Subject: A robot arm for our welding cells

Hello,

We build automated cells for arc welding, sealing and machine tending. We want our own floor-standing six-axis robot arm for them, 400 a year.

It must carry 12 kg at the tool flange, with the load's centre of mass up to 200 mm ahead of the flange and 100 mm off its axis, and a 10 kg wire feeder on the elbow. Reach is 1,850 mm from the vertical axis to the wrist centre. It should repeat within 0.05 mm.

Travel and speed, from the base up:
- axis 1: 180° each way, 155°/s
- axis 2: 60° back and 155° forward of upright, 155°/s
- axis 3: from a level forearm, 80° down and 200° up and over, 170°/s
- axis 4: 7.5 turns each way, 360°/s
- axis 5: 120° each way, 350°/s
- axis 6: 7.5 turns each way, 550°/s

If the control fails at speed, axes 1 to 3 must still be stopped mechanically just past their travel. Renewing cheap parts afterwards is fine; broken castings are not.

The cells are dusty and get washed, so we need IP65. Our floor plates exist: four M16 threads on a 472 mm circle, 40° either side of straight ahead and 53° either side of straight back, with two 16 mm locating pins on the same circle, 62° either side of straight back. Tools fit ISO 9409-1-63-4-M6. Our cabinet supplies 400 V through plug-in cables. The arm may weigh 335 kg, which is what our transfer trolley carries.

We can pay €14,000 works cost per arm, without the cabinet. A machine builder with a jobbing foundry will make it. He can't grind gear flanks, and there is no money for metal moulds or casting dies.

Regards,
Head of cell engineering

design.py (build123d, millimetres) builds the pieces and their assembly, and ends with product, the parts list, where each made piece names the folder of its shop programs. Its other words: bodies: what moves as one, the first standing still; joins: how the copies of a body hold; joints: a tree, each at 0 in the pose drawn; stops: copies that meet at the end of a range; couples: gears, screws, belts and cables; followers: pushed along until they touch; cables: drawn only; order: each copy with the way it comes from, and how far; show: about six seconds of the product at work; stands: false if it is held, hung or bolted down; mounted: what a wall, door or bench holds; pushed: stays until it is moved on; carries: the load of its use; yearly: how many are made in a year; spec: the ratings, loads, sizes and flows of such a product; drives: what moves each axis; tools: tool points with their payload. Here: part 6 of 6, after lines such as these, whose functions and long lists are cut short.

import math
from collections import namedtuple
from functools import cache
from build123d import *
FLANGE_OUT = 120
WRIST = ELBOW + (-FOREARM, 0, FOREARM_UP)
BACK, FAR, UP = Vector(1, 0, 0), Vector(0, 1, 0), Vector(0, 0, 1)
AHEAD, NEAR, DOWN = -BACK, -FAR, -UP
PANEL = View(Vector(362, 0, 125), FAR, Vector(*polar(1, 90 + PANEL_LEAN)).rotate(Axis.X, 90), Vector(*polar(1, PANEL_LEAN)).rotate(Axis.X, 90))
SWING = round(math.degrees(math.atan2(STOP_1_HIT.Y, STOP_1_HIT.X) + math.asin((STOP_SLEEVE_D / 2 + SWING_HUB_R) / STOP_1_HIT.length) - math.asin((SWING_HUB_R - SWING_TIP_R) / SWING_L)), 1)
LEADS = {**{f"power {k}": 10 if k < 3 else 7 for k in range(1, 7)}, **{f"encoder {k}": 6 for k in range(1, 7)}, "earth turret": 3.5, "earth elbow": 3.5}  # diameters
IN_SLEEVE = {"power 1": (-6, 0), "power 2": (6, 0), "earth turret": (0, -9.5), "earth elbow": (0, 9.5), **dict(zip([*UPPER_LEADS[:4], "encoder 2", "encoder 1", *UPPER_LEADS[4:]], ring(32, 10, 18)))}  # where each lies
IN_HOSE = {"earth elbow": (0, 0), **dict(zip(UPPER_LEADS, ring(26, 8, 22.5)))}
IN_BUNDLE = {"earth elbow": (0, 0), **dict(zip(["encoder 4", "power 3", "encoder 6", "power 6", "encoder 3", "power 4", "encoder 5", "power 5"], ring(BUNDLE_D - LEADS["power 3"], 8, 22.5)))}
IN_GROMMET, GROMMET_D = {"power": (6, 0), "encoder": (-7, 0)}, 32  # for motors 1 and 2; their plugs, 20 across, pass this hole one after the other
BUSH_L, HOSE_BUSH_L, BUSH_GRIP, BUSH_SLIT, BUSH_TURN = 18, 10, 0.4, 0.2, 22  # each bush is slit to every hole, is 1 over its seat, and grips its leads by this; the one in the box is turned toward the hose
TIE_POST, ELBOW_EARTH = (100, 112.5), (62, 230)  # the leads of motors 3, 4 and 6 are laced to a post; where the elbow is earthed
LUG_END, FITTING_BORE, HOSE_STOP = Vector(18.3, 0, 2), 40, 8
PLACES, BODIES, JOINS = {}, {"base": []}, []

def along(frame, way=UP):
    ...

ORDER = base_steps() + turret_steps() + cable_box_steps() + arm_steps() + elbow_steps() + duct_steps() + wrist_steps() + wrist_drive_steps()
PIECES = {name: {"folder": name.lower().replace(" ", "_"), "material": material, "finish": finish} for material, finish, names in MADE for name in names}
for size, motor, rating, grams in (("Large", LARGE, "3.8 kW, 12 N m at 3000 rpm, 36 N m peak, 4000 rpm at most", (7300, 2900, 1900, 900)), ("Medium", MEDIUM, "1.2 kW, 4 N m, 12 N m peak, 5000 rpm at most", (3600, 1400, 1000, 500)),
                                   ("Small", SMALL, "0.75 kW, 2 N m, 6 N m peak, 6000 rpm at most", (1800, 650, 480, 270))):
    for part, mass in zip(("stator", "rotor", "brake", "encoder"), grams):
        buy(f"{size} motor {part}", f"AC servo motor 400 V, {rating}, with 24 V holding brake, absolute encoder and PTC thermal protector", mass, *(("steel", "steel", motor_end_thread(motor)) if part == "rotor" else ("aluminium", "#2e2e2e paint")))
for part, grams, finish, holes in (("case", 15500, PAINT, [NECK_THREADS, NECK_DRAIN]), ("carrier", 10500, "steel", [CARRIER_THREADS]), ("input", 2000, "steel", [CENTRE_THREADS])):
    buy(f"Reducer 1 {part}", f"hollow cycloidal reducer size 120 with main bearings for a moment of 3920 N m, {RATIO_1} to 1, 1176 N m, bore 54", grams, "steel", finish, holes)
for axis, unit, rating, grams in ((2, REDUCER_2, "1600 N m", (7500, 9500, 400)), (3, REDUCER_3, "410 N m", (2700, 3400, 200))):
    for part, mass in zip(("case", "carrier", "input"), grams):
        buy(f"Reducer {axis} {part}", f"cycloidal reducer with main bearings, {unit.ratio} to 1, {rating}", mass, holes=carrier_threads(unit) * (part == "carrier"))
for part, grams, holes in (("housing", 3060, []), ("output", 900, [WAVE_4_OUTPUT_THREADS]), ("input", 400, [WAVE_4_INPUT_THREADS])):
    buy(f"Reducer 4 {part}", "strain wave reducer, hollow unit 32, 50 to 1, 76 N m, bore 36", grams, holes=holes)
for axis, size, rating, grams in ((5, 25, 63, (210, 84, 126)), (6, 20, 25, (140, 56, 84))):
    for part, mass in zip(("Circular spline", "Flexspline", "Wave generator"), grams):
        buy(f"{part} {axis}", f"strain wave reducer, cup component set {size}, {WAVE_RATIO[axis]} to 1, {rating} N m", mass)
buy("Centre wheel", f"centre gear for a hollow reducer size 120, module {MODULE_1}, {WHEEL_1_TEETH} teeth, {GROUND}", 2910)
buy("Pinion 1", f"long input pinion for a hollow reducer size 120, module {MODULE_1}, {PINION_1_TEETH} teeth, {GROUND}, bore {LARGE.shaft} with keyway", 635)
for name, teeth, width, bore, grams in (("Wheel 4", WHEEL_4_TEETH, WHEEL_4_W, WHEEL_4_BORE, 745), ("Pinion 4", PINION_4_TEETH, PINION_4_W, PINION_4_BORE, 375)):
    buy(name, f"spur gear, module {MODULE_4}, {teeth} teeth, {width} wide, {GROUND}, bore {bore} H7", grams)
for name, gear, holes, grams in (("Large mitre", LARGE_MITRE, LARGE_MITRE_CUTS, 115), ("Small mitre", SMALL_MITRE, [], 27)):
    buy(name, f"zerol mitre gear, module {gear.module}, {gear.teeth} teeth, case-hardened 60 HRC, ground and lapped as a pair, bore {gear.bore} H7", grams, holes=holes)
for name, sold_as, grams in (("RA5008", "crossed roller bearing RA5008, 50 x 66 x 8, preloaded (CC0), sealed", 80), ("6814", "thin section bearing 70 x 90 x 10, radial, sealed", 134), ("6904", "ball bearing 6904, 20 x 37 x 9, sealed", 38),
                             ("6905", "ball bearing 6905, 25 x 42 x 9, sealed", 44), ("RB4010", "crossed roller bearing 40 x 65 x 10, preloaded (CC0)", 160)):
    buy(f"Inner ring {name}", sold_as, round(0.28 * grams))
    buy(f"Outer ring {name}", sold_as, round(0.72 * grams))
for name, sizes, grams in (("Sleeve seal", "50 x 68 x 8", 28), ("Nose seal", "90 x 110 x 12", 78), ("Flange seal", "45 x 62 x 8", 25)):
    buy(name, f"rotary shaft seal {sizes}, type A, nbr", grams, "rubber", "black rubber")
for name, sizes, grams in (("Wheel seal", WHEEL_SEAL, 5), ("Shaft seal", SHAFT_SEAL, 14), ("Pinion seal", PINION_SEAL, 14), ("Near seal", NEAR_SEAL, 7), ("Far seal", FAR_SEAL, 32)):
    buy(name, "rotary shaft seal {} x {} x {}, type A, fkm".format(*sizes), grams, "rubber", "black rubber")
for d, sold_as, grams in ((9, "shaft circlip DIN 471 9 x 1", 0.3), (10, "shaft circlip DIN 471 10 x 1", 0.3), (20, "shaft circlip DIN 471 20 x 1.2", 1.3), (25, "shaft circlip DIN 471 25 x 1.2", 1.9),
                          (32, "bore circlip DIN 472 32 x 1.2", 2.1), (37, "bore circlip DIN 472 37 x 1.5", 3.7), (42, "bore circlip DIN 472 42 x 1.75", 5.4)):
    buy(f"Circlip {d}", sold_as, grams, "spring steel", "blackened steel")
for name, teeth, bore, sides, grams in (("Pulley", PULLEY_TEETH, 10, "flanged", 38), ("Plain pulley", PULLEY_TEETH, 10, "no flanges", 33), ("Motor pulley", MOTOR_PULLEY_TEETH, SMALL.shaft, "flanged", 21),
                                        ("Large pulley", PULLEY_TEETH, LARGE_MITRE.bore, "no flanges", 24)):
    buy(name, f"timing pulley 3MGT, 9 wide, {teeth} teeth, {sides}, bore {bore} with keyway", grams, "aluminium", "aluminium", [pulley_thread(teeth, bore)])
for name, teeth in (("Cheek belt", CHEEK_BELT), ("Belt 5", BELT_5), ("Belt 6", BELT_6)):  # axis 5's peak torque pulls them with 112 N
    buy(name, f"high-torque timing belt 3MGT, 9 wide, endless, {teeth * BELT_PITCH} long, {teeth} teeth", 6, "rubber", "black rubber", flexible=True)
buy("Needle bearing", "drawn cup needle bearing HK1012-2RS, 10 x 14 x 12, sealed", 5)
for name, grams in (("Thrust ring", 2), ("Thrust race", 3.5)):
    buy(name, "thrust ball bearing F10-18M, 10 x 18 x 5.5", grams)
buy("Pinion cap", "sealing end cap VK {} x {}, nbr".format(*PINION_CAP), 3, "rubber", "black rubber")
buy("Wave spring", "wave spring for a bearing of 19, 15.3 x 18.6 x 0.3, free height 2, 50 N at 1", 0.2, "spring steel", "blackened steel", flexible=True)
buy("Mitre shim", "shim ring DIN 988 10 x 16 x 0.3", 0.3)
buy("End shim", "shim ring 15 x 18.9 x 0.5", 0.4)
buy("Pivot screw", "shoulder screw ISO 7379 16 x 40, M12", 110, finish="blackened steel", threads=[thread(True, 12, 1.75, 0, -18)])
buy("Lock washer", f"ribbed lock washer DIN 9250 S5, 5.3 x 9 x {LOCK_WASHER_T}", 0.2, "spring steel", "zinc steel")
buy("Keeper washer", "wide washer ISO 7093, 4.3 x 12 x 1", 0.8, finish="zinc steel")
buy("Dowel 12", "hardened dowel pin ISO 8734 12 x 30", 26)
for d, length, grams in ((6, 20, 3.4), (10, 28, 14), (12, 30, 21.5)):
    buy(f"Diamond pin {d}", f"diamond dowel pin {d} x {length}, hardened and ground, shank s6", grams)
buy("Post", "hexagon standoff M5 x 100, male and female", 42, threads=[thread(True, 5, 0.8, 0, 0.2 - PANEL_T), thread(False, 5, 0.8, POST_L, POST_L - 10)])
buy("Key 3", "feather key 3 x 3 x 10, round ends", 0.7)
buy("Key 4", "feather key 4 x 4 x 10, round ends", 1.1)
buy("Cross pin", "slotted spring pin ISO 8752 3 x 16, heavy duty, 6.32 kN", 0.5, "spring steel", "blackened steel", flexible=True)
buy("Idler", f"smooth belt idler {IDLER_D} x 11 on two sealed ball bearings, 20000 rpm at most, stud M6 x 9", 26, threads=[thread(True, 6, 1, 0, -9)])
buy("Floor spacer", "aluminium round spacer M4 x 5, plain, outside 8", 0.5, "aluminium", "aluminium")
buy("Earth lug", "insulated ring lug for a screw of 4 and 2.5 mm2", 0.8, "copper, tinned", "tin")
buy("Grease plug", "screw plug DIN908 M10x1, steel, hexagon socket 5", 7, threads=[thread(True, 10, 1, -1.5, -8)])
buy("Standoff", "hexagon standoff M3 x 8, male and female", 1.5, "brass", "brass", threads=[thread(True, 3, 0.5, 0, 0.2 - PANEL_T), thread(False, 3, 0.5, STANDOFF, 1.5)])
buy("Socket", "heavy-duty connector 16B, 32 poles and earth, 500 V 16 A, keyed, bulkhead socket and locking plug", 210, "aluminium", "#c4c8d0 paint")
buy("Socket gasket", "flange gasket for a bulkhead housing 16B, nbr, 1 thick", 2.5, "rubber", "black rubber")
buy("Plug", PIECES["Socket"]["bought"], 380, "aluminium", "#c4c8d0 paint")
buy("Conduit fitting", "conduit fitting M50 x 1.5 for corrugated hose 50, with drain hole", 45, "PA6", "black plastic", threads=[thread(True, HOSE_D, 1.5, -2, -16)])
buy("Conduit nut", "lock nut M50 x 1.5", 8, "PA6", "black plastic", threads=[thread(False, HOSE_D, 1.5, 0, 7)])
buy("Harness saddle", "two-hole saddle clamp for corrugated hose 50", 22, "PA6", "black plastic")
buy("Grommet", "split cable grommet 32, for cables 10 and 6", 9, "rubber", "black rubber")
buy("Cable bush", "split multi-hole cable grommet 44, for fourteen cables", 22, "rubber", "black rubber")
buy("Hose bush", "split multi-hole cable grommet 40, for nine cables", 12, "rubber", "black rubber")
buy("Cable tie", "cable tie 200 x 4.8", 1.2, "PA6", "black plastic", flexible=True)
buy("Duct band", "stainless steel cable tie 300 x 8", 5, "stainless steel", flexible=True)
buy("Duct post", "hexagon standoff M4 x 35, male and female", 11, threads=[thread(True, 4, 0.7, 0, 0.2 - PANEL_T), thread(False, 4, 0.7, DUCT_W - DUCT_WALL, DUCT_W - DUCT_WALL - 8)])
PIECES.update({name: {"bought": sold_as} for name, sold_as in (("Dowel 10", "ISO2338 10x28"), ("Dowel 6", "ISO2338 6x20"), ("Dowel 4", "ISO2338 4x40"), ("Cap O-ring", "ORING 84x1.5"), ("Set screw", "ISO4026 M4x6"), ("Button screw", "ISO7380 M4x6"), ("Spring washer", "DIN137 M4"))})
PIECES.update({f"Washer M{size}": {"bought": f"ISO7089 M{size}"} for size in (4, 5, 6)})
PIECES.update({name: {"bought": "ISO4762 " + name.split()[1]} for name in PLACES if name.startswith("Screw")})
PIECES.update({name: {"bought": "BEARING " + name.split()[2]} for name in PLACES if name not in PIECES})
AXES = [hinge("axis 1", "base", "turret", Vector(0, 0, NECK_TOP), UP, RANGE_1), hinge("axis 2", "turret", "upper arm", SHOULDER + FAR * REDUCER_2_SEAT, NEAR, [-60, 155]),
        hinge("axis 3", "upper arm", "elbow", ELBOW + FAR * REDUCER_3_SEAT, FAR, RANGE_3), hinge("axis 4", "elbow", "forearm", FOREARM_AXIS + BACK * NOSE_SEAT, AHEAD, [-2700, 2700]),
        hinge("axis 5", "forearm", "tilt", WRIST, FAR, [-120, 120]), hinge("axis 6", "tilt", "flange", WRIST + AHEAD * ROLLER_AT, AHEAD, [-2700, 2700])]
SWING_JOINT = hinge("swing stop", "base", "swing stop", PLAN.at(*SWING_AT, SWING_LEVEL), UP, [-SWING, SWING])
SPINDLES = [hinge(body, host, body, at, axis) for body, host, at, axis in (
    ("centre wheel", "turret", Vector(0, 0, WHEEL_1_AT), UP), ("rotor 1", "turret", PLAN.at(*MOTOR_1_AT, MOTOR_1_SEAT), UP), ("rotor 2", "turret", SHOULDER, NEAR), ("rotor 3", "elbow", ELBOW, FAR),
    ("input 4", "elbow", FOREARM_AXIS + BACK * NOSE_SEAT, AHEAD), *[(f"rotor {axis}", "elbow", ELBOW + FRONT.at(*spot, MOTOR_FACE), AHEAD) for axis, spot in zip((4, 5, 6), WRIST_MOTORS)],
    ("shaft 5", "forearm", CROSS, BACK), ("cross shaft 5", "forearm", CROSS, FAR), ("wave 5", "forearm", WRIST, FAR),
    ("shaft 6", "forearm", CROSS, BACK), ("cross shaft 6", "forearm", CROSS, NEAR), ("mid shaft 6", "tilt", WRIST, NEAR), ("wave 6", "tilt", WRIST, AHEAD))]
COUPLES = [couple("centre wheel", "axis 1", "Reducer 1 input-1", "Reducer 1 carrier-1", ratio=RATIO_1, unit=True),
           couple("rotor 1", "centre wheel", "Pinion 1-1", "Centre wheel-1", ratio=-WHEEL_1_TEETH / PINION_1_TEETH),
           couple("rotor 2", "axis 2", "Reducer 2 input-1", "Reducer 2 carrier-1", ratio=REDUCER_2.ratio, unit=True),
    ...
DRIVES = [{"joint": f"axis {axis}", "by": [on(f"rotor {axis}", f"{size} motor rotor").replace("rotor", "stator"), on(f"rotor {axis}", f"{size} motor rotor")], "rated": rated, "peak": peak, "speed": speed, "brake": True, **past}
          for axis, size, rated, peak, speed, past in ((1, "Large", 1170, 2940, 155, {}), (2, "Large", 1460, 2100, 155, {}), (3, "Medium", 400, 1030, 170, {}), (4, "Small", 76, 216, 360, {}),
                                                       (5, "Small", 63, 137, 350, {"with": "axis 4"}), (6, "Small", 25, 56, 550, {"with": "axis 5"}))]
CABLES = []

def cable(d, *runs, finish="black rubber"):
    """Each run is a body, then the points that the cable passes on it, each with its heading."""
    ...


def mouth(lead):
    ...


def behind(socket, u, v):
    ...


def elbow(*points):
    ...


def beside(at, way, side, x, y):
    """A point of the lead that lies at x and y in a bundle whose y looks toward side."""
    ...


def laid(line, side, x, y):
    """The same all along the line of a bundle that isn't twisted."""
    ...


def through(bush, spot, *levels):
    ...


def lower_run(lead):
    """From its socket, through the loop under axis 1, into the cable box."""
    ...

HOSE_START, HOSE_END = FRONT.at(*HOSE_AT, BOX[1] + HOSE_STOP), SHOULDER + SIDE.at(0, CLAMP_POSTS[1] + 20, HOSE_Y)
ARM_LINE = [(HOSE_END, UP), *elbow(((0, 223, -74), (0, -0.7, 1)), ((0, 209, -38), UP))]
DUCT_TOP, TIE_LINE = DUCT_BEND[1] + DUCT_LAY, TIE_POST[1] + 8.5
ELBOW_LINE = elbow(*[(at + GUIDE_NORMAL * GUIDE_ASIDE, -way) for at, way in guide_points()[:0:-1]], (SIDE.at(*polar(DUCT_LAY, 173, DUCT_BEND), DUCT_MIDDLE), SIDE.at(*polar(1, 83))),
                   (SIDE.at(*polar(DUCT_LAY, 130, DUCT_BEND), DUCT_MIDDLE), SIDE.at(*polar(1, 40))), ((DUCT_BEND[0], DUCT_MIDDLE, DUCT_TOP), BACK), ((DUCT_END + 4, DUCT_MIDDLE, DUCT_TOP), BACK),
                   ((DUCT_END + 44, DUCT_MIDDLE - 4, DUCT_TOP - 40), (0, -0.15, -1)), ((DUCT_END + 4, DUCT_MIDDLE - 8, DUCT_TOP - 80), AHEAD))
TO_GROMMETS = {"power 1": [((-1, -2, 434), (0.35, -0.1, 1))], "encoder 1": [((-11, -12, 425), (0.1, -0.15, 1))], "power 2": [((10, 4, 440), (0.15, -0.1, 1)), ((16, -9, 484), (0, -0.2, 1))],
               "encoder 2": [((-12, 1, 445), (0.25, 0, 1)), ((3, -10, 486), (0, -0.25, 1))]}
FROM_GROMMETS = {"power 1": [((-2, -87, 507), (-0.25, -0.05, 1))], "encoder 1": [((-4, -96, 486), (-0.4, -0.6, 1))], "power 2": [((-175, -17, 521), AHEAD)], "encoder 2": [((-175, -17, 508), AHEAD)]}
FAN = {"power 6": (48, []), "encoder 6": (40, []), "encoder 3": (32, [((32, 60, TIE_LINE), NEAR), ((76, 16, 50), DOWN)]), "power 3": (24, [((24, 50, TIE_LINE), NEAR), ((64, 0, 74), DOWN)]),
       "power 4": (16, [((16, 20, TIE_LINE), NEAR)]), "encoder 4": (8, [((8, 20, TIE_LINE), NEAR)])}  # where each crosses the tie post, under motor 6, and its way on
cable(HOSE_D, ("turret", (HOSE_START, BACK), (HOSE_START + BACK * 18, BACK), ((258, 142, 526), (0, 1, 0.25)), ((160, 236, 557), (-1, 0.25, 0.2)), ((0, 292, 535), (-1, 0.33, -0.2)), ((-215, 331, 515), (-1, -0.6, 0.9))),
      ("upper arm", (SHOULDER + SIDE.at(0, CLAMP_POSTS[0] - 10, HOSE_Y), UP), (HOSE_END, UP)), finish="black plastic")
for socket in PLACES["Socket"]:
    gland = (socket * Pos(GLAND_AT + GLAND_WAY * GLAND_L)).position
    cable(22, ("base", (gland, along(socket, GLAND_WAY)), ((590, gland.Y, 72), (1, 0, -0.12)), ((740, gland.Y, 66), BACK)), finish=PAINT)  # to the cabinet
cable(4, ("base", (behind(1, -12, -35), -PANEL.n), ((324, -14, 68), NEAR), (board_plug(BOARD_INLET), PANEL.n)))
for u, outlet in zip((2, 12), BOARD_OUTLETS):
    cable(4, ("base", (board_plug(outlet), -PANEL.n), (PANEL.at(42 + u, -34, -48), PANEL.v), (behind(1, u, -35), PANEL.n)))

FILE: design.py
EARTH_WIRE, (PANEL_LUG, BOX_LUG, ELBOW_LUG) = "#a8c030 plastic", [((lug * Pos(LUG_END)).position, along(lug, AHEAD)) for lug in PLACES["Earth lug"]]
cable(LEADS["earth turret"], ("base", (behind(0, -12, 34), -PANEL.n), (PANEL.at(-70, 50, -36), NEAR + PANEL.n * 0.3), PANEL_LUG), finish=EARTH_WIRE)
cable(LEADS["earth turret"], *lower_run("earth turret"), ("turret", ((10, -8, 432), (0.3, 0, 1)), ((40, -24, 440), (1, -0.3, -0.6)), ((66, -14, 402), (1, 0.3, -1.2)), BOX_LUG), finish=EARTH_WIRE)
for k, grommet in enumerate(PLACES["Grommet"]):
    for kind, spot in IN_GROMMET.items():
        lead = f"{kind} {k + 1}"
        cable(LEADS[lead], *lower_run(lead), ("turret", *TO_GROMMETS[lead], *through(grommet, spot, -10, 3), *FROM_GROMMETS[lead], mouth(lead)))
for lead, spot in IN_HOSE.items():
    finish = EARTH_WIRE if lead.startswith("earth") else "black rubber"
    rising = beside((42, 18, 474), (1, 0.45, 0.9), FAR.rotate(Axis.Z, BUSH_TURN), *IN_SLEEVE[lead])
    cable(LEADS[lead], *lower_run(lead), ("turret", rising, *[beside(HOSE_START + AHEAD * back, BACK, FAR, *spot) for back in (HOSE_STOP + 18, 0)]), finish=finish)
    bundle = laid(ARM_LINE + ELBOW_LINE, BACK, *IN_BUNDLE[lead])
    if lead in FAN:
        x, onward = FAN[lead]
        tail = [*elbow(((x + 2, bundle[-1][0].Y - 2, 148), (-0.2, -0.1, -1)), ((x, TIE_POST[0] + 10 + 2 * (lead == "power 6"), TIE_LINE), NEAR), *onward), mouth(lead)]
    else:
        tail = [*elbow(((5, 128, 208), (-0.6, -0.5, 1)), ((-30, 92, ELBOW_EARTH[1]), (-0.4, -1, 0))), ELBOW_LUG] if finish == EARTH_WIRE else [*elbow(((30, 124 + 12 * (lead == "power 5"), 226), (-0.1, -0.55, 1))), mouth(lead)]
    cable(LEADS[lead], ("upper arm", *bundle[:len(ARM_LINE)]), ("elbow", *bundle[len(ARM_LINE):], *tail), finish=finish)


def plain(value):
    if isinstance(value, dict):
        return {key: plain(item) for key, item in value.items()}
    return [plain(item) for item in value] if isinstance(value, (list, tuple, Vector)) else round(value, 9) if isinstance(value, float) else value


product = plain({
    "name": "Six-axis industrial robot, 12 kg, 1,850 mm reach",
    "yearly": 400,
    "pieces": PIECES, "bodies": BODIES, "joins": JOINS, "joints": [*AXES, SWING_JOINT, *SPINDLES], "couples": COUPLES, "drives": DRIVES,
    "stops": [{"joint": "swing stop", "at": side * SWING, "between": ["Swing stop-1", "Stop block-1"]} for side in (-1, 1)],
    "followers": [{"joint": "swing stop", "between": ["Swing stop-1", "Stop sleeve-2"], "pushed": True}],
    "tools": [{"on": "Tool flange-1", "at": WRIST + AHEAD * FLANGE_OUT, "payload_kg": 12}],
    "cables": CABLES, "order": ORDER,
    "show": [{"move": {"axis 1": -50, "axis 2": 40, "axis 3": 10, "axis 5": -60}, "seconds": 1.3},
             {"move": {"axis 1": -20, "axis 2": 46, "axis 3": 22, "axis 4": 35, "axis 6": 180}, "seconds": 1.3, "steady": True},
             {"move": {"axis 1": 25, "axis 2": -15, "axis 3": 25, "axis 4": 0, "axis 5": 70, "axis 6": 0}, "seconds": 1.3},
             {"move": {"axis 1": 70, "axis 2": 35, "axis 3": -5, "axis 4": -90, "axis 5": -50, "axis 6": -180}, "seconds": 1.2},
             {"move": {f"axis {k}": 0 for k in range(1, 7)}, "seconds": 1.2}],
    "stands": False, "mounted": ["Base-1"],
    "carries": [{"on": ["Tool flange-1"], "newtons": 118}, {"on": ["Elbow housing-1"], "newtons": 98}],
    "spec": {"grams": 335000, "ip": 65, "volts": 400, "mates": [["Tool flange-1", "PCD 63"]]},
})
